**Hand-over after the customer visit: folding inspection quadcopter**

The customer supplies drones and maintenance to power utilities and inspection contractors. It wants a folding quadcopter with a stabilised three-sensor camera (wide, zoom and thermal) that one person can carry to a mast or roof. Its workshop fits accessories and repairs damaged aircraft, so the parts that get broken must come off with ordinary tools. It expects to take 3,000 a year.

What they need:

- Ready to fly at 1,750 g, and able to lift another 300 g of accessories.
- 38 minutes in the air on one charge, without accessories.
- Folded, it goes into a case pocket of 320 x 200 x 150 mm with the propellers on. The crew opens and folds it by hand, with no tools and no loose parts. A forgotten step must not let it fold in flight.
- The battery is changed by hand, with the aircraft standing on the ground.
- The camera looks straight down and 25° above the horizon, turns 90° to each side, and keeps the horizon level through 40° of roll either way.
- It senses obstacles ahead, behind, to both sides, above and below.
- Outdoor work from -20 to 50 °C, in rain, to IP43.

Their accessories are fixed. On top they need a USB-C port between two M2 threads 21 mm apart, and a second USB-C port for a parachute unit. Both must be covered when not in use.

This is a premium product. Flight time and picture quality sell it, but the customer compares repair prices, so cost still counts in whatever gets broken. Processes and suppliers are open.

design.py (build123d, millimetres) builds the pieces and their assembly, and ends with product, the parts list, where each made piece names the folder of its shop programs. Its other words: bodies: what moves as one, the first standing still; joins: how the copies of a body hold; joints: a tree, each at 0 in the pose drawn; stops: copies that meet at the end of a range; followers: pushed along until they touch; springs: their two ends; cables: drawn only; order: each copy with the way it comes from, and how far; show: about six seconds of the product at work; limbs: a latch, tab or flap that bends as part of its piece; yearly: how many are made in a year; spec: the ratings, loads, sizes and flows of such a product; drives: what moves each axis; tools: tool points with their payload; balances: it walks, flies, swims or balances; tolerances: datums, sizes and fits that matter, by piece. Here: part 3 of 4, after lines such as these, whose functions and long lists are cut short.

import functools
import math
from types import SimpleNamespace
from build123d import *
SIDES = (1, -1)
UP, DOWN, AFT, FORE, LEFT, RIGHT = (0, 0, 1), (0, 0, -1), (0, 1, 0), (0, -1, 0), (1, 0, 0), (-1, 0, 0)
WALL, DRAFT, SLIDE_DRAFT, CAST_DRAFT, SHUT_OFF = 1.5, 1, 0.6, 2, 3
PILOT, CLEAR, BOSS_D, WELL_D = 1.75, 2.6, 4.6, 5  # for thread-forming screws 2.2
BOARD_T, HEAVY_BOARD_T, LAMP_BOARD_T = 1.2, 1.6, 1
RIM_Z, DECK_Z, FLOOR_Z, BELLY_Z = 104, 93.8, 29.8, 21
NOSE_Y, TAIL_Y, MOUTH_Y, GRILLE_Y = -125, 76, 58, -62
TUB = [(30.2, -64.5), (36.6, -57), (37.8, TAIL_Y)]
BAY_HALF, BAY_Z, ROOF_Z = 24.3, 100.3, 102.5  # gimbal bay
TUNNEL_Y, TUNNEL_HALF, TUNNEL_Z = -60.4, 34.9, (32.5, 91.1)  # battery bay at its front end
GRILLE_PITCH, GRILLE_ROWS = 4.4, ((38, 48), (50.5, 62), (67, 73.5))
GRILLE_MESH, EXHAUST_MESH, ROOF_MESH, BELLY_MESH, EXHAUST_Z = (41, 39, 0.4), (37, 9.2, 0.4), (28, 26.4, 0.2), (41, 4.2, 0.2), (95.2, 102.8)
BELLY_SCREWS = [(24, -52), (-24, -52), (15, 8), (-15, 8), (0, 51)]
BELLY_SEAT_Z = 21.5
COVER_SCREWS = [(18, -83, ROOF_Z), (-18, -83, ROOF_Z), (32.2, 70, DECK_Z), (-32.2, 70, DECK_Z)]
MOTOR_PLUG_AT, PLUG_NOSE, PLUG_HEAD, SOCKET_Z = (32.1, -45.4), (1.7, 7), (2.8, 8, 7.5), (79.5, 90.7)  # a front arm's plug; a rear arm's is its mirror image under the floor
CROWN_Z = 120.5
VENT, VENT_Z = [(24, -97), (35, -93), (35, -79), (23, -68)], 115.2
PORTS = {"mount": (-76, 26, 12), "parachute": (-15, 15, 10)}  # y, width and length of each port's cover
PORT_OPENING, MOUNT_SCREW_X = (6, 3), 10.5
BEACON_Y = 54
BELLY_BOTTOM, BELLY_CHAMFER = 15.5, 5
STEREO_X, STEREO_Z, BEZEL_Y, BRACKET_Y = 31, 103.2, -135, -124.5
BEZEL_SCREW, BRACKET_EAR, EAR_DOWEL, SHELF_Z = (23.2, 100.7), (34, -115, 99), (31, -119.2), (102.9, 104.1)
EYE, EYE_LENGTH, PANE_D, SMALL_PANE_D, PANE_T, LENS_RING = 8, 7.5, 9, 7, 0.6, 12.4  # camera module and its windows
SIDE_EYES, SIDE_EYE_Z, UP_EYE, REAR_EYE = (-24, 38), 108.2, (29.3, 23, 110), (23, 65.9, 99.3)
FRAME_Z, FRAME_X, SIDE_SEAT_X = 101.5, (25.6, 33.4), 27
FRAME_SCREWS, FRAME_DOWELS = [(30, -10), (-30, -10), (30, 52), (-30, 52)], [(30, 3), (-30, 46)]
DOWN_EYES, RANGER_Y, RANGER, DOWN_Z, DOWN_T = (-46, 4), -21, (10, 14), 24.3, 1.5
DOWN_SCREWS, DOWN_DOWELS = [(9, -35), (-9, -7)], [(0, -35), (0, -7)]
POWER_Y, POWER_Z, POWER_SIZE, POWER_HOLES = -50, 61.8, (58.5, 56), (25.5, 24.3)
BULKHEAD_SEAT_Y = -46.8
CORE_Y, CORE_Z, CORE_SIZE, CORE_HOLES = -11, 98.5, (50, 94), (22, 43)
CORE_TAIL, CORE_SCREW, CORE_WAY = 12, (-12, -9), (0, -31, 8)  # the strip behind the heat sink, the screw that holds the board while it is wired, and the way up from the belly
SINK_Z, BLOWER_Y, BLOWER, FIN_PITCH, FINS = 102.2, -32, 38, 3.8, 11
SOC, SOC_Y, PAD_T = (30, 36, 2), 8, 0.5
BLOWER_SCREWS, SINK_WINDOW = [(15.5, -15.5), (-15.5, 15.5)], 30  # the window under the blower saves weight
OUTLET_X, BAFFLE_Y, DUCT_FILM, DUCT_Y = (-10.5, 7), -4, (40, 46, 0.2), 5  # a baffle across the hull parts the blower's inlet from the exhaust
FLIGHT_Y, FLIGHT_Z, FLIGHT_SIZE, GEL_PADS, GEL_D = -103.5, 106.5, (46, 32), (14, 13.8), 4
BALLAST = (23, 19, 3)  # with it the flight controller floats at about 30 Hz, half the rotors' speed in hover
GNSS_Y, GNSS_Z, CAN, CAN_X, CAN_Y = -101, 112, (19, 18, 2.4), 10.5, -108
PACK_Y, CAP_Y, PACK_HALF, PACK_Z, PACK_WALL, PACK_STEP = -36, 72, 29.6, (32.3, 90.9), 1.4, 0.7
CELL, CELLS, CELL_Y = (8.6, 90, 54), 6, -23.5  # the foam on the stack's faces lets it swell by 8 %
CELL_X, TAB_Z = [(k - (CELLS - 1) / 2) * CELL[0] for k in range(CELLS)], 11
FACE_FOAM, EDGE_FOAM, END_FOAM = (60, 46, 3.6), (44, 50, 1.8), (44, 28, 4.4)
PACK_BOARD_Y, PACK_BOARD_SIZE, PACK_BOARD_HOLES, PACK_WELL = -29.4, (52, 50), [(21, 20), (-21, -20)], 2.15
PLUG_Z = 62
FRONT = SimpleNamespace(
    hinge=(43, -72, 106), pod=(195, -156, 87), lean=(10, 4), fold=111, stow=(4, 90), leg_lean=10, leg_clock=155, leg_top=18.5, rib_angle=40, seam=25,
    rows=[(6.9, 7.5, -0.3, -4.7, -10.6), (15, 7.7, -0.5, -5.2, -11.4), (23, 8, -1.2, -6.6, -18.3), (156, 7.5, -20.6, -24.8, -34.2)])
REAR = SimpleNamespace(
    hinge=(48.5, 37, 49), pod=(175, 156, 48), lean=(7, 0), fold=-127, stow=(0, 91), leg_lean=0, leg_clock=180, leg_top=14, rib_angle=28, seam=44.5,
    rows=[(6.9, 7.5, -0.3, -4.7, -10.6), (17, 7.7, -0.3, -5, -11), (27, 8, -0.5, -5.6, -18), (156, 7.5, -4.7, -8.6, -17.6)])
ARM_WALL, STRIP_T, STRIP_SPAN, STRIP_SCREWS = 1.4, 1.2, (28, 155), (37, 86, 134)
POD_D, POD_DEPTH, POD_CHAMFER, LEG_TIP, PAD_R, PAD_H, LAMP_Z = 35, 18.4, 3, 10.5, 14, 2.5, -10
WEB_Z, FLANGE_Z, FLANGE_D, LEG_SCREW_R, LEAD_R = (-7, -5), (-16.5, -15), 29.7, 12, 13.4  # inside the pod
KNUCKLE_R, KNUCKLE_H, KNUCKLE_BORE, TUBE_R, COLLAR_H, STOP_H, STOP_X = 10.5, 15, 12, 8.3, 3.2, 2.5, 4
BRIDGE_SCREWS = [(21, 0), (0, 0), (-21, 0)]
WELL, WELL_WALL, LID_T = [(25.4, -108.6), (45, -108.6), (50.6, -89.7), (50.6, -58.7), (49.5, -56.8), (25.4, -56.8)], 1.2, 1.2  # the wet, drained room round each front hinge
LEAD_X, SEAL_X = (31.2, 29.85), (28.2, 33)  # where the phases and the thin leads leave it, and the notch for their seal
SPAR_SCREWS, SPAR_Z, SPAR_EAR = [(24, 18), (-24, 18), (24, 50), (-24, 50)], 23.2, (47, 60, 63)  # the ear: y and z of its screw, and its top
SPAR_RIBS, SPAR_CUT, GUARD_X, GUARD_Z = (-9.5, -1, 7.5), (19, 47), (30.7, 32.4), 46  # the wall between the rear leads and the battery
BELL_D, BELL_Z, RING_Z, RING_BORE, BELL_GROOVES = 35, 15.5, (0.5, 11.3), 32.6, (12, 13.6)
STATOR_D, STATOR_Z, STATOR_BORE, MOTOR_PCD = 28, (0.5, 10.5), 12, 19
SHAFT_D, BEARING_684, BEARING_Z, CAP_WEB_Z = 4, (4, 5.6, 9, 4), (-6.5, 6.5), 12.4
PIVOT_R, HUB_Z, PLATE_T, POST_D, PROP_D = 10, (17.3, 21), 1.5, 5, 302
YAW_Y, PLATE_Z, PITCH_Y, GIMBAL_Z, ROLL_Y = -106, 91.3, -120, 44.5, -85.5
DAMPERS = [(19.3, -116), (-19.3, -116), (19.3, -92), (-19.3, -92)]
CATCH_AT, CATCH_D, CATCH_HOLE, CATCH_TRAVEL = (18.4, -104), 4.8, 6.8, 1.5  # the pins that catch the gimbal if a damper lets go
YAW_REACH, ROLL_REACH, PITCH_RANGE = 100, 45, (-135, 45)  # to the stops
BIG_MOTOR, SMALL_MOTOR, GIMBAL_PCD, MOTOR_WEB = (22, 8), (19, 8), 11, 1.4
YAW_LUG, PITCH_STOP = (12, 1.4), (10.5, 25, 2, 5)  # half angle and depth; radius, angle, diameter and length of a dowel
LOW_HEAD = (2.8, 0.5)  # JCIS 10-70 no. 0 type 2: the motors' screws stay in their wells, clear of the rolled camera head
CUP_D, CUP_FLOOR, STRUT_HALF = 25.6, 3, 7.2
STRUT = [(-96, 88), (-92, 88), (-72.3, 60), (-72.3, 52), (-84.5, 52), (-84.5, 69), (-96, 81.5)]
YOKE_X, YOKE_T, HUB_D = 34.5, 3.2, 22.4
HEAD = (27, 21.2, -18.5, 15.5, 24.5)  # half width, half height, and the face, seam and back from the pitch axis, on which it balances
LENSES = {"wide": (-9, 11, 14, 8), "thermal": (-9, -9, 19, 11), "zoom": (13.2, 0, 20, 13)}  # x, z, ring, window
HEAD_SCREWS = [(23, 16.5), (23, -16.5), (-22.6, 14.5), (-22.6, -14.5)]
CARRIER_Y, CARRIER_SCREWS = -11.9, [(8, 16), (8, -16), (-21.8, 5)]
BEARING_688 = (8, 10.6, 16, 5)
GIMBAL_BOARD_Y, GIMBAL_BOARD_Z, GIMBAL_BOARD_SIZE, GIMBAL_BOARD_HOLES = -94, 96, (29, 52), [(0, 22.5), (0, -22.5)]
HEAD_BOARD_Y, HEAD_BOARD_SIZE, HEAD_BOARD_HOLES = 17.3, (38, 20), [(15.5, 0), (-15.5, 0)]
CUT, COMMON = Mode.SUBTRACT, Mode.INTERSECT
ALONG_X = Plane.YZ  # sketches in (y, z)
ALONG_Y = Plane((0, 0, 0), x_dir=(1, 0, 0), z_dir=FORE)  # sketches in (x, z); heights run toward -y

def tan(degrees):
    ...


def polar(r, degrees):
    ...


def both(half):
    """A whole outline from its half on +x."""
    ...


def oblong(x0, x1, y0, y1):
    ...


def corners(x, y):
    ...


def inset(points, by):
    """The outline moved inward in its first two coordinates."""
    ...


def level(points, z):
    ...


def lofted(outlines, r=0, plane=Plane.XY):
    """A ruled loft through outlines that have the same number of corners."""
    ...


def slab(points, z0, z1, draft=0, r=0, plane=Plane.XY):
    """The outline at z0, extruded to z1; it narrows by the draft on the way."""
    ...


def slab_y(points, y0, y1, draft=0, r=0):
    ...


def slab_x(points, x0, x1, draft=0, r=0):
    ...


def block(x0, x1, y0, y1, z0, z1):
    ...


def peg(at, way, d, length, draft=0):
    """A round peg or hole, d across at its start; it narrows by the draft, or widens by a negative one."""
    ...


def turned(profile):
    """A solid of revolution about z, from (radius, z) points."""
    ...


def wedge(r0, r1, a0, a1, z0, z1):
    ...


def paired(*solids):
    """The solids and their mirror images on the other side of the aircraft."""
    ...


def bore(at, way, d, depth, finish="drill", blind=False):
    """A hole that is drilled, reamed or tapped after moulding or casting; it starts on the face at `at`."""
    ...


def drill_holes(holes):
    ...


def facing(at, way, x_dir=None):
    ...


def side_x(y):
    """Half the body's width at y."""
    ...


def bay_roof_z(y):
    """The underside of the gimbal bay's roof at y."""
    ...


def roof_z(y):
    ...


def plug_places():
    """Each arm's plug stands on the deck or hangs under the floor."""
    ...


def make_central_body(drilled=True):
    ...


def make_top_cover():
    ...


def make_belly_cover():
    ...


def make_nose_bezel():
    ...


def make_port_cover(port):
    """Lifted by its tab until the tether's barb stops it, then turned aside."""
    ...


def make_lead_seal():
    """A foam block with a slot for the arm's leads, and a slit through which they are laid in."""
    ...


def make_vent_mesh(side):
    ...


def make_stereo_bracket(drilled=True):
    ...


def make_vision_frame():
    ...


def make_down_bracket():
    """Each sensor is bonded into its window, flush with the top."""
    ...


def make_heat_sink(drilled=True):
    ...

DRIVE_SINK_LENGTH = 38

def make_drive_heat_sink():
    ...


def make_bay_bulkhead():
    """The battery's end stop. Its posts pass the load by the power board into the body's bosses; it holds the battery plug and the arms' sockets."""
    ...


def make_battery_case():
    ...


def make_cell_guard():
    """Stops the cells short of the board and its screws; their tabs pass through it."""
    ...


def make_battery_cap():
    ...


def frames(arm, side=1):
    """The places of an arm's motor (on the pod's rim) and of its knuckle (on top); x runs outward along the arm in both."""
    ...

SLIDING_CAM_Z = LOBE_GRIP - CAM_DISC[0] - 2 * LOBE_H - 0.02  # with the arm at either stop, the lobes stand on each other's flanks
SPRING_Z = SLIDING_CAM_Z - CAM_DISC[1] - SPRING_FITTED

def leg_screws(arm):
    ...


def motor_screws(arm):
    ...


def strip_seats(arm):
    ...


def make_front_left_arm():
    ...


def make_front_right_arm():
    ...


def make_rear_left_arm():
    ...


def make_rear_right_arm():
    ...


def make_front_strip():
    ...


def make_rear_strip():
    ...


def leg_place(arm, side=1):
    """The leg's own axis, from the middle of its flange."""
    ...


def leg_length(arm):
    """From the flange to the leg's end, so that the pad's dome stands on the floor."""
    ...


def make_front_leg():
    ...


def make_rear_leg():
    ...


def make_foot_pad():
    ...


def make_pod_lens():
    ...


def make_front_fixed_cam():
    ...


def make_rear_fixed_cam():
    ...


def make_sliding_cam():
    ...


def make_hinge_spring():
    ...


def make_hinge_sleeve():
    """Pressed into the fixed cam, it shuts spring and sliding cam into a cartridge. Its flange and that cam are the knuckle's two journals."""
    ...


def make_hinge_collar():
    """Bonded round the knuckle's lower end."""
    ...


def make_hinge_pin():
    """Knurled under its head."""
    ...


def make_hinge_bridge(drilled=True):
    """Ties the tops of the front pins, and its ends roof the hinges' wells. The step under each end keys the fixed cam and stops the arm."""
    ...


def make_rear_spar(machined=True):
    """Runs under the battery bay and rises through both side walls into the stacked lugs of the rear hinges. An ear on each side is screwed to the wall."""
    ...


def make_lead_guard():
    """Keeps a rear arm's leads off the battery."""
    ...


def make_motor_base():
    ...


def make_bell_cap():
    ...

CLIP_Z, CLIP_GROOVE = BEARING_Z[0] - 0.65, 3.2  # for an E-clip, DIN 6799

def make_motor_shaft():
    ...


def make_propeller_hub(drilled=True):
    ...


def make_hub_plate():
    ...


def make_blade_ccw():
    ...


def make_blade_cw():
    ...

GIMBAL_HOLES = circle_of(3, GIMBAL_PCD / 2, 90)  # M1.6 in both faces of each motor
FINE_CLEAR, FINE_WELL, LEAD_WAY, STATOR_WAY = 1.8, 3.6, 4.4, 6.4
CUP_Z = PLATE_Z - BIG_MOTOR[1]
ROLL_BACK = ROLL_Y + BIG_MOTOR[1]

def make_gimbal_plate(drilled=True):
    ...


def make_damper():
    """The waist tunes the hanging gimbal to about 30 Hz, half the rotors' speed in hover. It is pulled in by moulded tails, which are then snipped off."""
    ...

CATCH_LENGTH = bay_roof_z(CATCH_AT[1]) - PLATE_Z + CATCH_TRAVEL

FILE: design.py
def make_anti_drop_pin():
    """Hangs from the roof through the gimbal's plate without touching it. Its T head takes a hard landing before the dampers do."""
    with BuildPart() as pin:
        add([peg((0, 0, 0), UP, CATCH_D, CATCH_LENGTH, SLIDE_DRAFT), slab(corners(CATCH_D / 2 + 0.1, 5), 0, -WALL, r=2)])
        add(peg((0, 0, CATCH_LENGTH), DOWN, PILOT + 0.05, 8, SLIDE_DRAFT), mode=CUT)
    return pin.part


def strut_channel(grow=0):
    (_, _), (y0, z0), (y1, z1), *_ = STRUT
    half = STRUT_HALF - 2.2 + grow
    return slab_x([(y0 + 4, z0 - 1.8 + grow), (y0 - 1 - grow, z0 - 2 + grow), (y0 - 1 - grow, CUP_Z - 1.7 - grow), (ROLL_Y + 3.2 - grow, 70 - grow), (ROLL_Y + 3.2 - grow, z1 + 0.4 - grow), (y1 + 4, z1 - grow)], -half, half) & slab_y(oblong(-half, half, 40, 100), y1, y0 - 3, CAST_DRAFT)


YAW_ARM_HOLES = [hole for x, y in GIMBAL_HOLES for hole in (bore((x, YAW_Y - y, CUP_Z), DOWN, FINE_CLEAR, MOTOR_WEB), bore((x, ROLL_BACK, GIMBAL_Z - y), AFT, FINE_CLEAR, MOTOR_WEB))]


def roll_stop():
    """A lug under the roll cup, which the yoke's lower edge meets at either end of its travel."""
    lug = slab_y(oblong(-6, 6, -CUP_D / 2 - 1, -BIG_MOTOR[0] / 2 - 0.5), YOKE_BACK + 1, YOKE_BACK - 2) & peg((0, YOKE_BACK + 1, 0), FORE, CUP_D - 0.1, 3)
    return Pos(0, PITCH_Y, GIMBAL_Z) * lug.cut(*(Rot(0, s * ROLL_REACH, 0) * slab_x(yoke_side_view(), -40, 40) for s in SIDES))


def make_yaw_arm(drilled=True):
    back, bore, rim, floor, reach = STRUT[2][0], BIG_MOTOR[0] + 0.6, PLATE_Z - 0.5, CUP_Z - CUP_FLOOR, YAW_REACH + YAW_LUG[0]
    with BuildPart() as arm:
        add(peg((0, YAW_Y, rim), DOWN, CUP_D, rim - floor, DRAFT))
        add(peg((0, ROLL_Y + 0.5, GIMBAL_Z), AFT, CUP_D, back - ROLL_Y - 0.5, DRAFT))
        add(slab_x(STRUT, -9, 9, r=[0, 0, 0, 0, 0, 6, 0]) & slab_y(oblong(-STRUT_HALF - 0.3, STRUT_HALF + 0.3, 40, 100), STRUT[0][0] - 1, back, DRAFT))
        add([peg((0, YAW_Y, CUP_Z), UP, bore, 12, -1.5), peg((0, ROLL_BACK, GIMBAL_Z), FORE, bore, BIG_MOTOR[1] - 0.4, -1.5), peg((0, ROLL_BACK + MOTOR_WEB, GIMBAL_Z), AFT, 19, 5, -5), strut_channel()], mode=CUT)
        # the rim is sunk where the yaw stop runs, and the floor slopes up in front, clear of the rolled and pitched head
        add(Pos(0, YAW_Y) * wedge(1, CUP_D, 90 - reach, 90 + reach, rim - YAW_LUG[1], rim + 1), mode=CUT)
        add(slab_x([(YAW_Y - 2.5, floor), (YAW_Y - 9, floor + 1.5), (YAW_Y - 14, floor + 1.7), (YAW_Y - 14, floor - 1), (YAW_Y - 2.5, floor - 1)], -CUP_D, CUP_D), mode=CUT)
        add(roll_stop())
        # the leads' way: a groove under the yaw motor, the hollow strut, and a notch into the back of the roll cup
        add([peg((0, YAW_Y, CUP_Z - 1.6), UP, LEAD_WAY, 2), block(-2, 2, YAW_Y, STRUT[1][0] + 1, CUP_Z - 1.6, CUP_Z), block(-2.1, 2.1, ROLL_BACK + MOTOR_WEB, back, GIMBAL_Z, STRUT[2][1] + 2), peg((0, ROLL_BACK, GIMBAL_Z), AFT, STATOR_WAY, 2)], mode=CUT)
        add([peg((x, YAW_Y - y, CUP_Z - MOTOR_WEB), DOWN, FINE_WELL + 0.2, 2) for x, y in GIMBAL_HOLES], mode=CUT)
        if drilled:
            drill_holes(YAW_ARM_HOLES)
    return arm.part


def make_yaw_arm_cover():
    _, (y0, z0), (y1, z1), *_ = STRUT
    with BuildPart() as cover:
        add(slab_x([(y0, z0), (y0 + 1.2, z0), (y1 + 1, z1 + 0.3), (y1 + 1, GIMBAL_Z), (y1, GIMBAL_Z), (y1, z1)], 0.5 - STRUT_HALF, STRUT_HALF - 0.5))
        add(peg((0, y1, GIMBAL_Z), AFT, CUP_D - 1.2, 1, 5))
    return cover.part


YOKE_BACK, YOKE_SEAT_Y = ROLL_Y - PITCH_Y, 12


def yoke_side_view(by=0):
    """The outline of the yoke's arms, which taper toward the roll motor."""
    return [(0, by - 9), (YOKE_BACK + 1, by - 7), (YOKE_BACK + 1, 7 - by), (0, 9 - by)]


STOP_PIN_AT = (-YOKE_X - YOKE_T, *polar(*PITCH_STOP[:2]))
YOKE_HOLES = [hole for u, v in GIMBAL_HOLES for hole in (bore((u, YOKE_BACK, v), FORE, FINE_CLEAR, MOTOR_WEB), bore((YOKE_X + MOTOR_WEB, -v, u), RIGHT, FINE_CLEAR, MOTOR_WEB))] + [
    bore((-YOKE_X - MOTOR_WEB, 0, 0), LEFT, BEARING_688[0], MOTOR_WEB, "ream"), bore((YOKE_X + MOTOR_WEB, 0, 0), RIGHT, STATOR_WAY, MOTOR_WEB), bore(STOP_PIN_AT, LEFT, PITCH_STOP[2] + 0.05, YOKE_T)]


def make_roll_yoke(machined=True):
    x, back, stock = YOKE_X, YOKE_BACK, 0.45
    outer = both([(x + YOKE_T, -12), (x + YOKE_T, back - 8.5), (x - 5, back)])
    inner = both([(x - stock / 3, -13), (x - stock, YOKE_SEAT_Y), (x - stock - 0.2, back - 9.5), (x - 6.4, back - YOKE_T)])
    with BuildPart() as yoke:
        add([slab_x(yoke_side_view(), -40, 40), peg((-40, 0, 0), (1, 0, 0), HUB_D, 80)])
        add(slab(outer, -15, 15, r=[0, 4, 4, 4, 4, 0]), mode=COMMON)
        add(slab(inner, -15, 15, r=[0, 0, 2, 2, 2, 2, 0, 0]), mode=CUT)
        add(peg((0, back - YOKE_T, 0), AFT, BIG_MOTOR[0] - 1, YOKE_T, CAST_DRAFT))
        # recesses under the caps, and the groove that takes the leads from the roll axis to both hubs
        add(paired(peg((x + MOTOR_WEB, 0, 0), LEFT, 17, 3, -5)), mode=CUT)
        groove_floor = lofted([level(inset(outer, by), z) for by, z in ((-0.5, -1.15), (1.6, -0.85), (1.6, 1.65), (-0.5, 1.95))], [0, 3, 3, 3, 3, 0])
        add(block(-45, 45, 0, back + 5, -1.15, 1.95) - groove_floor, mode=CUT)
        add([peg((0, back - YOKE_T, 0), AFT, LEAD_WAY, 4), *(peg((u, back - MOTOR_WEB, v), FORE, FINE_WELL - 0.2, 2, -5) for u, v in GIMBAL_HOLES)], mode=CUT)
        if machined:
            add(block(-x, x, -15, YOKE_SEAT_Y, -15, 15), mode=CUT)
            drill_holes(YOKE_HOLES)
    return yoke.part


def make_yoke_cap():
    with BuildPart() as cap:
        add([peg((0, 0, 0), UP, HUB_D - 0.6, 1.3, 8), slab([(0, -8.5), (YOKE_BACK - 10.5, -7.1), (YOKE_BACK - 10.5, 7.1), (0, 8.5)], 0, 1.3, 8)])
    return cap.part


def stub_axle_profile():
    r, way = BEARING_688[0] / 2, LEAD_WAY / 2
    return [(way, 0.3), (6, 0.3), (6, -0.6), (r + 0.02, -0.6), (r + 0.02, -2), (r, -2.3), (r, -8.2), (r - 0.3, -8.5), (way, -8.5)]


def make_stub_axle():
    with BuildPart() as axle:
        add(turned(stub_axle_profile()))
    return axle.part


def head_outline(by=0):
    x, z = HEAD[:2]
    return inset([(x, -z), (x, z), (6 - x, z), (-x, z - 4.8), (-x, 4.8 - z), (6 - x, -z)], by)


def head_rows(rows, wall=0):
    return lofted([level(head_outline(by), -y) for y, by in rows], [5 - wall, 5 - wall, *[3 - wall] * 4], ALONG_Y)


def head_room(wall=WALL):
    return head_rows([(HEAD[2] + 1.2 * wall, wall + 2), (HEAD[2] + 7, wall + 0.55), (HEAD[3] + 1, wall - 0.2)], wall)


PITCH_SEAT, IDLER_SEAT = YOKE_X - SMALL_MOTOR[1], 0.8 - YOKE_X + BEARING_688[3]
HEAD_HOLES = [*(bore((PITCH_SEAT, v, u), RIGHT, FINE_CLEAR, MOTOR_WEB) for u, v in GIMBAL_HOLES), *(bore((u, HEAD[3], v), FORE, 1.6, 3, "tap", True) for u, v in HEAD_SCREWS),
              *(bore((u, CARRIER_Y, v), FORE, 1.6, 3.6, "tap", True) for u, v in CARRIER_SCREWS)]


def head_side_bores():
    """The pitch motor's seat and lead hole on the left. On the right, the idler bearing's seat, through it the seat of the motor's screws, and the track of the stop pin."""
    r, angle, d, length = PITCH_STOP
    ends, pin_angle = [angle + pitch for pitch in PITCH_RANGE], math.degrees(math.asin(d / 2 / r))
    track = ALONG_X * wedge(r - d / 2 - 0.25, HUB_D, ends[0] - pin_angle, ends[1] + pin_angle, -YOKE_X - 1, STOP_PIN_AT[0] + length + 0.3)
    return ([peg((PITCH_SEAT, 0, 0), LEFT, SMALL_MOTOR[0] + 0.5, 9, -1.5), peg((PITCH_SEAT - MOTOR_WEB, 0, 0), LEFT, LEAD_WAY, 2)],
            [peg((IDLER_SEAT, 0, 0), RIGHT, BEARING_688[2] + 0.04, 9), peg((PITCH_SEAT - MOTOR_WEB, 0, 0), RIGHT, BEARING_688[2] - 1.4, 2 * YOKE_X), track])


def lens_holes():
    face = HEAD[2]
    return [hole for u, v, ring, window in LENSES.values()
            for hole in (peg((u, face - 1, v), AFT, ring - 3.2, 1.2, 35), peg((u, face, v), AFT, window + 0.1, 0.8), peg((u, face, v), AFT, window - 1.4, 1.2 * WALL))]


def make_head_shell(drilled=True):
    x, z, face, seam, _ = HEAD
    with BuildPart() as shell:
        add(head_rows([(face, 1.6), (face + 1, 0.65), (seam, 0)]))
        # the zoom side's front edges are bevelled
        add([lofted([[(at, y, s * height) for y, height in ((face - 1, z - 2.6 + rise), (face + 7, z + 0.2 + rise), (face - 1, z + 3 + rise))] for at, rise in ((1, 2), (4, 0), (x + 1, 0))]) for s in SIDES], mode=CUT)
        add(paired(peg((x - 1, 0, 0), LEFT, HUB_D + 0.3, YOKE_X - x + 0.5, DRAFT)))
        add([peg((u, face + 0.5, v), FORE, ring, 1.5, 25) for u, v, ring, _ in LENSES.values()])
        add(head_room(), mode=CUT)
        # posts in the corners for the back's screws, bosses for the carrier, and the pad behind the pitch motor
        posts = [slab_y(oblong(u - math.copysign(1.8, u), 1.5 * u, v - math.copysign(1.8, v), 1.5 * v), seam, face, -SLIDE_DRAFT, 1.8) for u, v in HEAD_SCREWS]
        pad = slab_y(oblong(PITCH_SEAT - MOTOR_WEB - 0.3, x + 1, -8.2, 8.2), 8.5, face, -SLIDE_DRAFT)
        posts += [Location((u, 0, v), (0, to_wall, 0)) * slab_y(oblong(-1.9, 8, -1.9, 1.9), CARRIER_Y, face, -CAST_DRAFT, 1.8) for (u, v), to_wall in zip(CARRIER_SCREWS, (-90, 90, 180))]
        add([post & head_rows([(face + 1, 2.8), (face + 7, 1.3), (seam, 0.6)]) for post in (*posts, pad)])
        add([*lens_holes(), *sum(head_side_bores(), [])], mode=CUT)
        if drilled:
            drill_holes(HEAD_HOLES)
    return shell.part


def back_skin(wall=0):
    x, z, _, seam, back = HEAD
    rows = [(seam - bool(wall), 0, 0), (seam + 3 - 0.3 * wall, 0.2, 1), (seam + 6.5 - 0.7 * wall, 0.8, 4), (back - wall, 2.5, 9)]
    return lofted([level([(u * (x - dx - wall) / x, v * (z - dz - wall * (1 - dz / 14)) / z) for u, v in head_outline()], -y) for y, dx, dz in rows], [5 - wall, 5 - wall, *[3 - wall] * 4], ALONG_Y)


BACK_HOLES = [*(bore((u, HEAD[3], v), AFT, FINE_CLEAR, 2) for u, v in HEAD_SCREWS), *(bore((u, HEAD_BOARD_Y + BOARD_T, v), AFT, 1.6, 3.4, "tap", True) for u, v in HEAD_BOARD_HOLES)]


def back_wells():
    return [peg((u, HEAD[3] + 2, v), AFT, FINE_WELL, 9, -3) for u, v in HEAD_SCREWS]


def make_head_back(drilled=True):
    seam, back = HEAD[3:]
    with BuildPart() as cover:
        add(back_skin())
        add(back_skin(WALL), mode=CUT)
        add([peg((u, seam, v), AFT, 6, back - seam, -CAST_DRAFT) & back_skin(WALL / 2) for u, v in HEAD_SCREWS])
        add([peg((u, HEAD_BOARD_Y + BOARD_T, v), AFT, 4, back - HEAD_BOARD_Y - BOARD_T - 1, -CAST_DRAFT) for u, v in HEAD_BOARD_HOLES])
        add(back_wells(), mode=CUT)
        if drilled:
            drill_holes(BACK_HOLES)
    return cover.part


def carrier_outline():
    return [(19.5, -18), (19.5, -12.5), (23.8, -10), (23.8, 10), (19.5, 12.5), (19.5, 18), (-18.6, 18), (-18.6, 11), (-24, 9), (-24, -9), (-18.6, -11), (-18.6, -18)]


def make_camera_carrier():
    with BuildPart() as carrier:
        add(slab(carrier_outline(), 0, 1, r=1))
        for x, z, _, window in LENSES.values():
            with Locations((x, z, 1)):
                Hole(window / 2 + 0.1)
        with Locations(level(CARRIER_SCREWS, 1)):
            Hole(FINE_CLEAR / 2)
    return carrier.part


# ---------------------------------------------------------------- circuit boards

LAMP_BOARD_D, LAMP_WAY_D = 29.4, 7

# Sockets on each board: x, y, the heading of the mouth, and whether it is on the back
CORE_SOCKETS = {
    **{f"{name} {side}": (side * 19.6, y, 90 - 90 * side, False) for name, y in (("stereo", -24), ("front side", -5), ("upward", 20), ("rear side", 32.6)) for side in SIDES},
    **{f"rear {side}": (side * 13, 42.2, 90, False) for side in SIDES}, **{f"antenna {side}": (side * 20.5, -35.5, 90 - 90 * side, False) for side in SIDES},
    "gimbal": (9, -41.6, 270, False), "flight": (-10, -41.6, 270, False), "power": (0, 54.8, 90, False), "beacon": (20.5, 55, 90, False), "blower": (-20.5, 55, 90, False),
    "down 1": (-10, -31, 0, False), "down 2": (10, -31, 180, False), "range": (0, -21, 270, False)}
FLIGHT_SOCKETS = {"core": (-8.5, 10.6, 90, False), "cover": (9, 11.8, 90, False), "compass": (-19.2, 10.5, 0, False)}
GIMBAL_SOCKETS = {"core": (6.3, 15, 90, False), "harness": (0, 2, 270, True), "yaw": (8.6, -20, 90, True)}
HEAD_SOCKETS = {"wide": (-7, 4.6, 90, False), "thermal": (-7, -4.6, 270, False), "zoom": (7, -4.6, 270, False), "harness": (6.5, 0, 0, True)}
LINK_WAYS = {"gimbal": 18, "flight": 16, "power": 12}
POWER_LINK, PHASE_PADS, PHASE_PITCH, LIGHT_PADS = (0, 24, 270, False), (21.7, 13.4), 5.3, (19.5, 26)
BUTTON_SOCKET, LAMP_SOCKET = (11, 20.5, 90, False), (8.5, 0, 180, False)
NUT_SHANK = 4.2


def bare_board(size, thickness, holes, d, ways=(), tail=0):
    with BuildPart() as board:
        with BuildSketch():
            with Locations((0, tail / 2)):
                RectangleRounded(size[0], size[1] + tail, 2)
            for x, y, way in [*((*at, d) for at in holes), *ways]:
                with Locations((x, y)):
                    Circle(way / 2, mode=CUT)
        extrude(amount=thickness)
    return board.part


def make_power_board():
    return bare_board(POWER_SIZE, HEAVY_BOARD_T, corners(*POWER_HOLES), 2.7)


def make_processor_board():
    return bare_board(CORE_SIZE, BOARD_T, [*corners(*CORE_HOLES), CORE_SCREW], 2.7, [CORE_WAY], CORE_TAIL)


def make_flight_controller_board():
    return bare_board(FLIGHT_SIZE, BOARD_T, [], 0)


def make_battery_board():
    return bare_board(PACK_BOARD_SIZE, HEAVY_BOARD_T, PACK_BOARD_HOLES, NUT_SHANK)


def make_gimbal_board():
    return bare_board(GIMBAL_BOARD_SIZE, BOARD_T, GIMBAL_BOARD_HOLES, 1.8)


def make_camera_board():
    return bare_board(HEAD_BOARD_SIZE, BOARD_T, HEAD_BOARD_HOLES, 1.8)


def make_light_board():
    with BuildPart() as board:
        with BuildSketch():
            Circle(LAMP_BOARD_D / 2)
            Circle(LAMP_WAY_D / 2, mode=CUT)
            with Locations([(0, s * LEG_SCREW_R) for s in SIDES]):
                Circle(1.35, mode=CUT)
        extrude(amount=LAMP_BOARD_T)
    return board.part


# ---------------------------------------------------------------- bought parts

def make_screw(d, length, head_d, head_h, point):
    with BuildPart() as screw:
        add(turned([(0, -length), (d / 2 - point / 2, -length), (d / 2, point - length), (d / 2, 0), (head_d / 2, 0), (head_d / 2, head_h / 2), (head_d / 3.2, head_h), (0, head_h)]))
        add([slab(corners(*size), head_h, head_h * 0.45) for size in ((head_d / 4.5, 0.2), (0.2, head_d / 4.5))], mode=CUT)
    return screw.part


def make_ring(bore, outside, width, z=0):
    with BuildPart() as ring:
        add(turned(oblong(bore / 2, outside / 2, z, z + width)))
    return ring.part


def make_bearing_outer(size):
    _, inner, outside, width = size
    race = outside / 2 - (outside - inner) / 4
    with BuildPart() as ring:
        add(turned([(inner / 2 + 0.03, 0.3), (race, 0.3), (race, 0), (outside / 2, 0), (outside / 2, width), (race, width), (race, width - 0.3), (inner / 2 + 0.03, width - 0.3)]))
    return ring.part


def make_clinch_nut():
    with BuildPart() as nut:
        add(turned([(1.25, -0.9), (NUT_SHANK / 2, -0.9), (NUT_SHANK / 2, 0), (3.15, 0), (3.15, 1.5), (1.25, 1.5)]))
    return nut.part


def make_dowel(d, length):
    with BuildPart() as dowel:
        add(turned([(0, 0), (0.4 * d, 0), (d / 2, 0.1 * d), (d / 2, length - 0.1 * d), (0.4 * d, length), (0, length)]))
    return dowel.part


def make_e_clip(groove, outside, thickness):
    with BuildPart() as clip:
        add(turned(oblong(groove / 2, outside / 2, 0, thickness)))
        add(slab([(0, -0.38 * groove), (outside, -groove), (outside, groove), (0, 0.38 * groove)], 0, 1), mode=CUT)
    return clip.part


def wound_core(bore, outside, z0, z1, teeth, over):
    """A laminated star with a coil on each tooth."""
    root, tip = bore / 2 + 0.1 * outside, outside / 2 - 0.03 * outside
    coil = tan(180 / teeth) * 0.86
    tooth = [slab([(root - 0.3, -root * coil), (tip, -tip * coil * 0.75), (tip, tip * coil * 0.75), (root - 0.3, root * coil)], z0 - over, z1 + over),
             wedge(tip - 0.1, outside / 2, -150 / teeth, 150 / teeth, z0, z1)]
    return [turned(oblong(bore / 2, root, z0, z1)), *(Rot(0, 0, 360 * k / teeth) * part for k in range(teeth) for part in tooth)]


def magnets(inner, outer, z0, z1, poles):
    return [wedge(inner / 2, outer / 2 + 0.1, (360 * k - 150) / poles, (360 * k + 150) / poles, z0, z1) for k in range(poles)]


def make_motor_stator():
    with BuildPart() as stator:
        add(wound_core(STATOR_BORE, STATOR_D, *STATOR_Z, 12, 1.2))
    return stator.part


def make_magnet_ring():
    with BuildPart() as ring:
        add([turned(oblong(RING_BORE / 2, BELL_D / 2, *RING_Z)), *magnets(STATOR_D + 0.5, RING_BORE, RING_Z[0] + 0.2, RING_Z[1] - 1.5, 14)])
    return ring.part


def make_gimbal_stator(size):
    d, height = size
    with BuildPart() as stator:
        add([turned([(2.25, 0), (d / 2, 0), (d / 2, 2), (3.6, 2), (3.6, height - 2.2), (2.25, height - 2.2)]), *wound_core(7, d - 4, 2.6, height - 2.7, 9, 0.4)])
        add([peg((x, y, 0), UP, 1.6, 2) for x, y in GIMBAL_HOLES], mode=CUT)
    return stator.part


def make_gimbal_rotor(size):
    d, height = size
    with BuildPart() as rotor:
        add([turned([(1.75, 0.7), (2.05, 0.3), (2.22, 0.3), (2.22, height - 2.1), (d / 2 - 0.7, height - 2.1), (d / 2 - 0.7, 2.3), (d / 2, 2.3), (d / 2, height), (2.25, height), (1.75, height - 0.5)]), *magnets(d - 3.6, d - 1.4, 2.5, height - 2.5, 12)])
        add([peg((x, y, height), DOWN, 1.6, 2.1) for x, y in GIMBAL_HOLES], mode=CUT)
    return rotor.part


def make_camera(width, height, depth, barrel, reach):
    """A camera module that looks along z; its shoulder lies on z = 0."""
    with BuildPart() as camera:
        add([slab(corners(width / 2, height / 2), -depth, 0, r=0.8), peg((0, 0, 0), UP, barrel, reach)])
        add(peg((0, 0, reach), DOWN, barrel - 1.6, 0.6, 50), mode=CUT)
    return camera.part


def make_pane(d, thickness=PANE_T):
    with BuildPart() as pane:
        add(peg((0, 0, 0), DOWN, d, thickness))
    return pane.part


def make_brick(x, y, z, r=0):
    with BuildPart() as brick:
        add(slab(corners(x / 2, y / 2), 0, z, r=r))
    return brick.part


def make_shield_can():
    plan = corners(CAN[0] / 2, CAN[1] / 2)
    with BuildPart() as can:
        add(slab(plan, 0, CAN[2], r=1))
        add(slab(inset(plan, 0.2), 0, CAN[2] - 0.2, r=0.8), mode=CUT)
    return can.part


def make_blower():
    half = BLOWER / 2
    with BuildPart() as blower:
        add([slab(corners(half, half), 0, 2.5, r=3.5), peg((0, 0, 0), UP, BLOWER - 0.6, 10), block(1 - half, 8, 0, half, 0, 10) - peg((*BLOWER_SCREWS[1], 2.5), UP, 7, 9)])
        add([peg((0, 0, 1.2), UP, BLOWER - 3, 7.8), peg((0, 0, 2), UP, 27, 9), block(*OUTLET_X, 0, half + 1, 1.2, 9)] + [peg((x, y, 0), UP, 2.2, 3) for x, y in BLOWER_SCREWS], mode=CUT)
        add([peg((0, 0, 1), UP, 17, 8), peg((0, 0, 1), UP, 32, 1.2), *(Rot(0, 0, 24 * k) * slab([(10, 0), (15.5, 2.5), (15.3, 3), (10, 0.6)], 2, 8.4) for k in range(15))])
    return blower.part


def make_gnss_module():
    with BuildPart() as module:
        add([slab(corners(12, 11), 0, 1), slab(corners(9, 9), 1, 4, r=1.5)])
    return module.part


def make_beacon():
    with BuildPart() as beacon:
        with Locations((0, 0, -0.4)):
            Sphere(5.5)
        split(bisect_by=Plane.XY)
        add(peg((0, 0, 0), DOWN, 7.9, 4))
    return beacon.part


def make_port_socket():
    """USB Type-C receptacle: 8.34 x 2.56 and 6.2 deep inside its shell, whose mouth stands just proud of the cover."""
    mouth_z = WALL + 0.4
    with BuildPart() as socket:
        add([slab(corners(7, 4), 0, mouth_z - 6.8, r=1.5), slab(corners(4.47, 1.58), 0, mouth_z, r=1.5)])
        add(slab(corners(4.17, 1.28), mouth_z, mouth_z - 6.2, r=1.2), mode=CUT)
        add(slab(corners(3.3, 0.35), mouth_z - 1.8, mouth_z - 6.2))
    return socket.part


def make_power_button():
    with BuildPart() as button:
        add([peg((0, 0, 0), DOWN, 12, 2.6), peg((0, 0, 0), UP, 8.8, PACK_WALL)])
    return button.part


PLUG_BLADES = [(k - 2.5) * 4 for k in range(6)]


def make_battery_plug():
    height = PACK_Y - POWER_Y
    with BuildPart() as plug:
        add([slab(corners(14, 4), 0, height, r=1), *(slab_x([(-2.5, height), (2.5, height), (2.5, height + 4), (1.5, height + 5), (-1.5, height + 5), (-2.5, height + 4)], x - 0.4, x + 0.4) for x in PLUG_BLADES)])
    return plug.part


def make_battery_socket():
    height = PACK_BOARD_Y - PACK_Y
    with BuildPart() as socket:
        add(slab(corners(14, 4), 0, height, r=1))
        add([slab(oblong(x - 0.4, x + 0.4, -2.8, 2.8), height, height - 5.5) for x in PLUG_BLADES], mode=CUT)
        add([slab(oblong(x - 1.1, x + 1.1, -3.5, 3.5), height, height - 0.8, 42) for x in PLUG_BLADES], mode=CUT)
    return socket.part


def plug_nose(grow=0):
    """One corner is cut off as a key."""
    x, y = PLUG_NOSE
    return inset([(-x, -y), (x, -y), (x, y - 1.2), (x - 1.2, y), (-x, y)], -grow)


def make_motor_plug():
    with BuildPart() as plug:
        head = corners(*PLUG_HEAD[:2])
        add([lofted([level(inset(head, 0.6), 0), level(head, 0.6), level(head, PLUG_HEAD[2])], 0.6), slab(plug_nose(), 0, SOCKET_Z[1] - DECK_Z - 6)])
    return plug.part


def make_motor_socket():
    low, high = (z - DECK_Z for z in SOCKET_Z)
    with BuildPart() as socket:
        add(slab(corners(2.5, PLUG_HEAD[1]), low, high))
        add(slab(plug_nose(0.15), high, high - 6.4), mode=CUT)
    return socket.part


# ---------------------------------------------------------------- where things stand

ARMS = [(FRONT, 1), (FRONT, -1), (REAR, 1), (REAR, -1)]
ARM_NAMES = ["front left", "front right", "rear left", "rear right"]
HANDS = [-1, 1, 1, -1]  # 1 turns anticlockwise, seen from above
BLADE_HEADING = 18
MOTORS, KNUCKLES = zip(*(frames(arm, side) for arm, side in ARMS))
ROTORS = [motor * Rot(0, 0, BLADE_HEADING - math.degrees(math.atan2(Plane(motor).x_dir.Y, Plane(motor).x_dir.X))) for motor in MOTORS]
HINGES = [Location((side * arm.hinge[0], *arm.hinge[1:]), (0, 0, 90 - 90 * side)) for arm, side in ARMS]
BLADES = [[rotor * Rot(0, 0, turn) * Pos(PIVOT_R, 0, sum(HUB_Z) / 2) for turn in (0, 180)] for rotor in ROTORS]
PITCH = Pos(0, PITCH_Y, GIMBAL_Z)
PACK_MIDDLE = sum(PACK_Z) / 2
FLIP = Rot(180, 0, 0)
EYE_BODY, ANTENNA, COMPASS = 4, (3, 42, 0.5), (3, 14, 1.4)


def in_arms(points):
    """Places in every arm's motor frame, from the points of a left arm."""
    return [motor * Pos(x, side * y, z) for (arm, side), motor in zip(ARMS, MOTORS) for x, y, z in points(arm)]


def in_leg(side, z, wall=1):
    """Flat on the inside of one of a front leg's walls, so far down."""
    slope = (FRONT.leg_top - LEG_TIP) / 2 / leg_length(FRONT)
    return leg_place(FRONT, side) * Rot(0, 0, 90 - 90 * wall) * facing((FRONT.leg_top / 2 - 1.2 + slope * z, 0, z), (-1, 0, slope), (0, 1, 0))


def on_belly_chamfer():
    """Inside the belly cover, over its air slots."""
    (y0, z0), (y1, z1) = (TUB[0][1] + 0.1 + WALL, BELLY_Z - 1.2 + 0.5 * WALL), (TUB[0][1] + BELLY_CHAMFER - 1 + 0.4 * WALL, BELLY_BOTTOM + WALL)
    return facing((0, (y0 + y1) / 2, (z0 + z1) / 2), (0, z0 - z1, y1 - y0), LEFT)


ANTENNAS, COMPASS_PLACE = [in_leg(s, -6 - ANTENNA[1] / 2) for s in SIDES], in_leg(-1, -48, -1)  # the compass lies far from the gimbal's magnets and the battery's current


EYES = [facing(at, way, x_dir) * Pos(0, 0, EYE_BODY) for at, way, x_dir in [
    *(((s * STEREO_X, BRACKET_Y, STEREO_Z), FORE, (1, 0, 0)) for s in SIDES),
    *(((s * SIDE_SEAT_X, y, SIDE_EYE_Z), (s, 0, 0), AFT) for s in SIDES for y in SIDE_EYES),
    *(((s * UP_EYE[0], *UP_EYE[1:]), UP, (1, 0, 0)) for s in SIDES),
    *(((s * REAR_EYE[0], *REAR_EYE[1:]), AFT, (1, 0, 0)) for s in SIDES),
    *(((0, y, DOWN_Z), DOWN, (1, 0, 0)) for y in DOWN_EYES)]]
PANES = [*(facing((s * STEREO_X, BEZEL_Y, STEREO_Z), FORE) for s in SIDES), *(facing((s * UP_EYE[0], UP_EYE[1], CROWN_Z - 1), UP) for s in SIDES),
         *(facing((0, y, BELLY_BOTTOM), DOWN) for y in (*DOWN_EYES, RANGER_Y))]
SMALL_PANES = [*(facing((s * (side_x(y) - 0.3 + PANE_T), y, SIDE_EYE_Z), (s, 0, 0)) for s in SIDES for y in SIDE_EYES), *(facing((s * REAR_EYE[0], TAIL_Y, REAR_EYE[2]), AFT) for s in SIDES)]
LENS_PLACES = {name: PITCH * facing((x, 0, z), FORE, (1, 0, 0)) for name, (x, z, *_) in LENSES.items()}
YAW_MOTOR, ROLL_MOTOR, PITCH_MOTOR = facing((0, YAW_Y, PLATE_Z), DOWN, (1, 0, 0)), facing((0, ROLL_BACK, GIMBAL_Z), FORE, (1, 0, 0)), PITCH * facing((YOKE_X, 0, 0), (-1, 0, 0), UP)
IDLER = PITCH * facing((IDLER_SEAT, 0, 0), (-1, 0, 0))
HALF_TURN = Rot(0, 0, 180)
CORE_BOARD, FLIGHT_BOARD, GIMBAL_BOARD = Pos(0, CORE_Y, CORE_Z), Pos(0, FLIGHT_Y, FLIGHT_Z), Pos(0, GIMBAL_BOARD_Y, GIMBAL_BOARD_Z)
HEAD_BOARD = PITCH * facing((0, HEAD_BOARD_Y + BOARD_T, 0), FORE, (1, 0, 0))

SHORT_SCREWS = {
    "strip": [place * Pos(x, y, z - STRIP_T) * FLIP for (arm, _), place in zip(ARMS, KNUCKLES) for x, y, z in strip_seats(arm)],
    "bridge": [Pos(x, FRONT.hinge[1] + y, FRONT.hinge[2] + STOP_H + WALL) for x, y in BRIDGE_SCREWS],
    "core": [CORE_BOARD * Pos(*CORE_SCREW, BOARD_T)],
    "catch": [Pos(x, y, ROOF_Z) for x, y in both([CATCH_AT])],
    "frame": [Pos(x, y, FRAME_Z + WALL) for x, y in FRAME_SCREWS],
    "ear": [Pos(s * BRACKET_EAR[0], BRACKET_EAR[1], BRACKET_EAR[2] + WALL) for s in SIDES],
    "bezel": [facing((s * BEZEL_SCREW[0], BRACKET_Y + 2, BEZEL_SCREW[1]), AFT) for s in SIDES],
    "spar": [Pos(x, y, SPAR_Z - WALL) * FLIP for x, y in SPAR_SCREWS],
    "down": [Pos(x, y, DOWN_Z - DOWN_T) * FLIP for x, y in DOWN_SCREWS],
    "belly": [Pos(x, y, BELLY_SEAT_Z - WALL) * FLIP for x, y in BELLY_SCREWS]}
LONG_SCREWS = {
    "leg": [place * FLIP for place in in_arms(lambda arm: level(leg_screws(arm), FLANGE_Z[0]))],
    "sink": [Pos(x, CORE_Y + y, SINK_Z + WALL) for x, y in corners(*CORE_HOLES)],
    "power": [facing((x, BULKHEAD_SEAT_Y, POWER_Z + z), AFT) for x, z in corners(*POWER_HOLES)],
    "cover": [Pos(x, y, (roof_z(y) if y > 0 else bay_roof_z(y)) - 0.02) * FLIP for x, y, _ in COVER_SCREWS]}
FINE_SCREWS = {
    "yaw stator": [YAW_MOTOR * HALF_TURN * Pos(x, y, -MOTOR_WEB) * FLIP for x, y in GIMBAL_HOLES],
    "yaw rotor": [YAW_MOTOR * Pos(x, y, BIG_MOTOR[1] + MOTOR_WEB) for x, y in GIMBAL_HOLES],
    "roll stator": [ROLL_MOTOR * HALF_TURN * Pos(x, y, -MOTOR_WEB) * FLIP for x, y in GIMBAL_HOLES],
    "roll rotor": [ROLL_MOTOR * Pos(x, y, BIG_MOTOR[1] + MOTOR_WEB) for x, y in GIMBAL_HOLES],
    "pitch stator": [PITCH_MOTOR * HALF_TURN * Pos(x, y, -MOTOR_WEB) * FLIP for x, y in GIMBAL_HOLES],
    "pitch rotor": [PITCH_MOTOR * Pos(x, y, SMALL_MOTOR[1] + MOTOR_WEB) for x, y in GIMBAL_HOLES]}
HEAD_FINE_SCREWS = {
    "board": [Pos(x, GIMBAL_BOARD_Y + y, GIMBAL_BOARD_Z + BOARD_T) for x, y in GIMBAL_BOARD_HOLES],
    "carrier": [PITCH * facing((x, CARRIER_Y + 1, z), AFT) for x, z in CARRIER_SCREWS],
    "camera board": [PITCH * facing((x, HEAD_BOARD_Y, z), FORE) for x, z in HEAD_BOARD_HOLES],
    "back": [PITCH * facing((x, HEAD[3] + 2, z), AFT) for x, z in HEAD_SCREWS]}


def copies(places, piece):
    return [place * piece for place in (sum(places.values(), []) if isinstance(places, dict) else places)]


if __name__ == "__main__":
    assembly = Compound(children=[
        Location() * make_central_body(),  # Central body-1
        Location() * make_top_cover(),  # Top cover-1
        Location() * make_belly_cover(),  # Belly cover-1
        Location() * make_nose_bezel(),  # Nose bezel-1
        Pos(0, PORTS["mount"][0], CROWN_Z) * make_port_cover("mount"),  # Mount port cover-1
        Pos(0, PORTS["parachute"][0], CROWN_Z) * make_port_cover("parachute"),  # Parachute port cover-1
        *copies([Pos(0, y, CROWN_Z - WALL) for y, *_ in PORTS.values()], make_port_socket()),  # Port socket
        *copies([Pos(s * MOUNT_SCREW_X, PORTS["mount"][0], CROWN_Z) for s in SIDES], make_ring(2, 3, 4, -4)),  # Mount insert
        Pos(0, 0, VENT_Z) * make_vent_mesh(1),  # Vent mesh-1
        Pos(0, 0, VENT_Z + 0.4) * Rot(0, 180, 0) * make_vent_mesh(1),  # Vent mesh-2
        facing((0, TUNNEL_Y, (GRILLE_ROWS[0][0] + GRILLE_ROWS[-1][1]) / 2), AFT, (1, 0, 0)) * make_brick(*GRILLE_MESH),  # Grille mesh-1
        facing((0, TAIL_Y - WALL + 5.3 * tan(SLIDE_DRAFT), DECK_Z + 5.3), (0, -1, tan(SLIDE_DRAFT)), (1, 0, 0)) * make_brick(*EXHAUST_MESH),  # Exhaust mesh-1
        facing((0, YAW_Y + 2, bay_roof_z(YAW_Y + 2)), (0, -tan(SLIDE_DRAFT), -1), LEFT) * make_brick(*ROOF_MESH),  # Roof mesh-1
        on_belly_chamfer() * make_brick(*BELLY_MESH),  # Belly mesh-1
        *copies([Pos(s * sum(SEAL_X) / 2, WELL[-1][1] - WELL_WALL / 2, DECK_Z) * Rot(0, 0, 90 - 90 * s) for s in SIDES], make_lead_seal()),  # Lead seal
        Pos(0, BEACON_Y, CROWN_Z) * make_beacon(),  # Beacon-1
        Pos(0, GNSS_Y, GNSS_Z) * make_gnss_module(),  # Satellite receiver-1
        Location() * make_stereo_bracket(),  # Stereo bracket-1
        Location() * make_vision_frame(),  # Vision frame-1
        Pos(0, 0, DOWN_Z - DOWN_T) * make_down_bracket(),  # Downward bracket-1
        *copies(EYES, make_camera(EYE, EYE, EYE_BODY, 7, EYE_LENGTH - EYE_BODY)),  # Vision camera
        *copies(PANES, make_pane(PANE_D)),  # Camera window
        *copies(SMALL_PANES, make_pane(SMALL_PANE_D)),  # Small window
        Pos(0, RANGER_Y, DOWN_Z - EYE_BODY) * FLIP * make_camera(*RANGER, EYE_BODY, 7, 3),  # Range sensor-1
        facing((0, POWER_Y - HEAVY_BOARD_T, POWER_Z), AFT, (-1, 0, 0)) * make_power_board(),  # Power board-1
        facing((0, POWER_Y, PLUG_Z), AFT, (-1, 0, 0)) * make_battery_plug(),  # Battery plug-1
        Location() * make_bay_bulkhead(),  # Bay bulkhead-1
        *copies(plug_places(), make_motor_socket()),  # Motor socket
        *copies(plug_places(), make_motor_plug()),  # Motor plug
        facing((0, POWER_Y - HEAVY_BOARD_T, POWER_Z), FORE, (1, 0, 0)) * make_brick(45, DRIVE_SINK_LENGTH, PAD_T),  # Drive thermal pad-1
        facing((0, POWER_Y - HEAVY_BOARD_T - PAD_T, POWER_Z), UP, (-1, 0, 0)) * make_drive_heat_sink(),  # Drive heat sink-1
        CORE_BOARD * make_processor_board(),  # Processor board-1
        Pos(0, SOC_Y, CORE_Z + BOARD_T) * make_brick(*SOC),  # Processor module-1
        Pos(0, SOC_Y, SINK_Z - PAD_T) * make_brick(*SOC[:2], PAD_T),  # Processor thermal pad-1
        Pos(0, CORE_Y, SINK_Z) * make_heat_sink(),  # Heat sink-1
        Pos(0, BLOWER_Y, SINK_Z + WALL) * make_blower(),  # Blower-1
        Pos(0, DUCT_Y, SINK_Z + WALL + 10) * make_brick(*DUCT_FILM),  # Duct film-1
        *copies([Pos(x, BLOWER_Y + y, SINK_Z + WALL + 2.5) for x, y in BLOWER_SCREWS], make_screw(2, 5, 4, 1.6, 0.3)),  # Blower screw, thread lock
        FLIGHT_BOARD * make_flight_controller_board(),  # Flight controller board-1
        *copies([Pos(s * CAN_X, CAN_Y, FLIGHT_Z + BOARD_T) for s in SIDES], make_shield_can()),  # Shield can
        *copies([Pos(x, FLIGHT_Y + y, FLIGHT_Z) for x, y in corners(*GEL_PADS)], make_pane(GEL_D, FLIGHT_Z - ROOF_Z)),  # Gel damper
        FLIGHT_BOARD * FLIP * make_brick(*BALLAST, 1),  # Ballast-1
        Location() * make_battery_case(),  # Battery case-1
        Location() * make_battery_cap(),  # Battery cap-1
        facing((0, PACK_BOARD_Y + HEAVY_BOARD_T, PACK_MIDDLE), FORE, (1, 0, 0)) * make_battery_board(),  # Battery board-1
        facing((0, PACK_BOARD_Y, PLUG_Z), FORE, (1, 0, 0)) * make_battery_socket(),  # Battery socket-1
        *copies([facing((x, PACK_BOARD_Y + HEAVY_BOARD_T, PACK_MIDDLE + z), AFT) for x, z in PACK_BOARD_HOLES], make_clinch_nut()),  # Battery board nut
        *copies([facing((x, PACK_Y + PACK_WELL, PACK_MIDDLE + z), FORE) for x, z in PACK_BOARD_HOLES], make_screw(2.5, 8, 5, 2.1, 0.3)),  # Battery screw, nylon patch
        *copies([Pos(x, CELL_Y + CELL[1] / 2, PACK_MIDDLE - CELL[2] / 2) for x in CELL_X], make_brick(*CELL, 1)),  # Battery cell
        *copies([facing((s * CELLS * CELL[0] / 2, CELL_Y + 35, PACK_MIDDLE), (s, 0, 0), AFT) for s in SIDES], make_brick(*FACE_FOAM)),  # Cell face foam
        *copies([facing((0, CELL_Y + 33, PACK_MIDDLE + s * CELL[2] / 2), (0, 0, s), LEFT) for s in SIDES], make_brick(*EDGE_FOAM)),  # Cell edge foam
        facing((0, CELL_Y + CELL[1], PACK_MIDDLE - 8), AFT, LEFT) * make_brick(*END_FOAM),  # Cell end foam-1
        facing((0, CELL_Y, PACK_MIDDLE), FORE, LEFT) * make_cell_guard(),  # Cell guard-1
        facing((0, CAP_Y - PACK_WALL, PACK_Z[1] - 14), AFT) * make_power_button(),  # Power button-1
        Pos(0, *FRONT.hinge[1:]) * make_hinge_bridge(),  # Hinge bridge-1
        Location() * make_rear_spar(),  # Rear spar-1
        *copies([ALONG_X.offset(x).location for x in (GUARD_X[0] + 0.2, -GUARD_X[1])], make_lead_guard()),  # Lead guard
        *copies([facing((s * (side_x(SPAR_EAR[0]) + 0.02), *SPAR_EAR[:2]), (s, 0, 0)) for s in SIDES], make_screw(2, 5, 4, 1.6, 0.3)),  # Spar screw, thread lock
        KNUCKLES[0] * make_front_left_arm(),  # Front left arm-1
        KNUCKLES[1] * make_front_right_arm(),  # Front right arm-1
        KNUCKLES[2] * make_rear_left_arm(),  # Rear left arm-1
        KNUCKLES[3] * make_rear_right_arm(),  # Rear right arm-1
        *copies(KNUCKLES[:2], make_front_strip()),  # Front arm strip
        *copies(KNUCKLES[2:], make_rear_strip()),  # Rear arm strip
        *copies([leg_place(FRONT, s) for s in SIDES], make_front_leg()),  # Front leg
        *copies([leg_place(REAR, s) for s in SIDES], make_rear_leg()),  # Rear leg
        *copies([leg_place(arm, s) * Pos(0, 0, -leg_length(arm)) for arm, s in ARMS], make_foot_pad()),  # Foot pad
        *copies(ANTENNAS, make_brick(*ANTENNA)),  # Link antenna
        COMPASS_PLACE * make_brick(*COMPASS),  # Compass-1
        *copies(MOTORS, make_pod_lens()),  # Pod lens
        *copies([motor * Location((0, 0, FLANGE_Z[1]), (0, 0, s * arm.leg_clock)) for (arm, s), motor in zip(ARMS, MOTORS)], make_light_board()),  # Light board
        *copies(HINGES, make_hinge_pin()),  # Hinge pin
        *copies(HINGES, make_hinge_sleeve()),  # Hinge sleeve
        *copies([hinge * Pos(0, 0, -KNUCKLE_H) for hinge in HINGES], make_hinge_collar()),  # Hinge collar
        *copies(HINGES[:2], make_front_fixed_cam()),  # Front fixed cam
        *copies(HINGES[2:], make_rear_fixed_cam()),  # Rear fixed cam
        *copies([hinge * Location((0, 0, SLIDING_CAM_Z), (0, 0, -s * arm.fold / 2)) for (arm, s), hinge in zip(ARMS, HINGES)], make_sliding_cam()),  # Sliding cam
        *copies([hinge * Pos(0, 0, SPRING_Z) for hinge in HINGES], make_hinge_spring()),  # Hinge spring
        *copies([motor * Rot(0, 0, s * arm.leg_clock) for (arm, s), motor in zip(ARMS, MOTORS)], make_motor_base()),  # Motor base
        *copies(MOTORS, make_motor_stator()),  # Motor stator
        *copies([motor * Pos(0, 0, z) for motor in MOTORS for z in BEARING_Z], make_bearing_outer(BEARING_684)),  # Motor bearing outer ring
        *copies([motor * Pos(0, 0, z) for motor in MOTORS for z in BEARING_Z], make_ring(*BEARING_684[:2], BEARING_684[3])),  # Motor bearing inner ring
        *copies(ROTORS, make_motor_shaft()),  # Motor shaft
        *copies([rotor * Pos(0, 0, CLIP_Z) for rotor in ROTORS], make_e_clip(CLIP_GROOVE, 7, 0.6)),  # Shaft clip
        *copies(ROTORS, make_magnet_ring()),  # Motor magnet ring
        *copies(ROTORS, make_bell_cap()),  # Bell cap
        *copies([place * FLIP for place in in_arms(lambda arm: level(motor_screws(arm), WEB_Z[0]))], make_screw(3, 5, 5.7, 1.65, 0.4)),  # Motor screw, thread lock
        *copies(ROTORS, make_propeller_hub()),  # Propeller hub
        *copies([rotor * Pos(0, 0, HUB_Z[1]) for rotor in ROTORS], make_hub_plate()),  # Hub plate
        *copies([rotor * Pos(s * PIVOT_R, 0, HUB_Z[1] + PLATE_T) for rotor in ROTORS for s in SIDES], make_screw(2, 10, 4, 1.6, 0.3)),  # Propeller screw, thread lock
        *copies(BLADES[0] + BLADES[3], make_blade_cw()),  # Propeller blade CW
        *copies(BLADES[1] + BLADES[2], make_blade_ccw()),  # Propeller blade CCW
        Location() * make_gimbal_plate(),  # Gimbal plate-1
        *copies([Pos(x, y, PLATE_Z) for x, y in DAMPERS], make_damper()),  # Gimbal damper
        *copies([Pos(x, y, PLATE_Z - CATCH_TRAVEL) for x, y in both([CATCH_AT])], make_anti_drop_pin()),  # Anti-drop pin
        GIMBAL_BOARD * make_gimbal_board(),  # Gimbal board-1
        *copies([YAW_MOTOR * HALF_TURN, ROLL_MOTOR * HALF_TURN], make_gimbal_stator(BIG_MOTOR)),  # Gimbal motor stator
        *copies([YAW_MOTOR, ROLL_MOTOR], make_gimbal_rotor(BIG_MOTOR)),  # Gimbal motor rotor
        PITCH_MOTOR * HALF_TURN * make_gimbal_stator(SMALL_MOTOR),  # Pitch motor stator-1
        PITCH_MOTOR * make_gimbal_rotor(SMALL_MOTOR),  # Pitch motor rotor-1
        Location() * make_yaw_arm(),  # Yaw arm-1
        Location() * make_yaw_arm_cover(),  # Yaw arm cover-1
        PITCH * make_roll_yoke(),  # Roll yoke-1
        *copies([PITCH * facing((s * (YOKE_X + YOKE_T), 0, 0), (s, 0, 0), AFT) for s in SIDES], make_yoke_cap()),  # Yoke cap
        PITCH * facing((-YOKE_X - 2, 0, 0), (-1, 0, 0)) * make_stub_axle(),  # Stub axle-1
        PITCH * facing(STOP_PIN_AT, LEFT) * make_dowel(*PITCH_STOP[2:]),  # Pitch stop pin-1
        IDLER * make_bearing_outer(BEARING_688),  # Pitch bearing outer ring-1
        IDLER * make_ring(*BEARING_688[:2], BEARING_688[3]),  # Pitch bearing inner ring-1
        PITCH * make_head_shell(),  # Head shell-1
        PITCH * make_head_back(),  # Head back-1
        PITCH * facing((0, CARRIER_Y + 1, 0), FORE, (1, 0, 0)) * make_camera_carrier(),  # Camera carrier-1
        LENS_PLACES["wide"] * Pos(0, 0, -CARRIER_Y - 1) * make_camera(13, 13, 9, LENSES["wide"][3], 5.6),  # Wide camera-1
        LENS_PLACES["thermal"] * Pos(0, 0, -CARRIER_Y - 1) * make_camera(17, 17, 17, LENSES["thermal"][3], 5.6),  # Thermal camera-1
        LENS_PLACES["zoom"] * Pos(0, 0, -CARRIER_Y - 1) * make_camera(18, 22, 24, LENSES["zoom"][3], 5.6),  # Zoom camera-1
        LENS_PLACES["wide"] * Pos(0, 0, -HEAD[2] - 0.2) * make_pane(LENSES["wide"][3]),  # Wide window-1

        LENS_PLACES["thermal"] * Pos(0, 0, -HEAD[2] - 0.2) * make_pane(LENSES["thermal"][3]),  # Thermal window-1
        LENS_PLACES["zoom"] * Pos(0, 0, -HEAD[2] - 0.2) * make_pane(LENSES["zoom"][3]),  # Zoom window-1
        HEAD_BOARD * make_camera_board(),  # Camera board-1
        *copies(SHORT_SCREWS, make_screw(2.2, 6.5, 4.2, 1.8, 1.7)),  # Short screw
        *copies(LONG_SCREWS, make_screw(2.2, 9.5, 4.2, 1.8, 1.7)),  # Long screw
        *copies(FINE_SCREWS, make_screw(1.6, 3, *LOW_HEAD, 0.2)),  # Gimbal motor screw, thread lock
        *copies(HEAD_FINE_SCREWS, make_screw(1.6, 4, 3.2, 1.3, 0.2)),  # Gimbal screw, thread lock
    ])


# ---------------------------------------------------------------- the product

GREY, DARK, GRAPHITE = "#8b8e92 plastic", "#55585b plastic", "#5c5f61 paint"
NYLON, BLEND, DIE_CAST, LIGHT_CAST = "PA6-GF30", "PC-ABS", "aluminium A380", "magnesium AZ91D"


def made(name, material, finish, **more):
    return {name: {"folder": name.lower().replace(" ", "_").replace("-", "_"), "material": material, "finish": finish, **more}}


def bought(name, sold_as, material=None, finish=None, grams=None, **more):
    return {name: {key: value for key, value in dict(bought=sold_as, material=material, finish=finish, grams=grams, **more).items() if value is not None}}


def tapped(z0, z1):
    return [{"male": False, "d": 1.6, "pitch": 0.35, "from": [x, y, z0], "to": [x, y, z1]} for x, y in GIMBAL_HOLES]
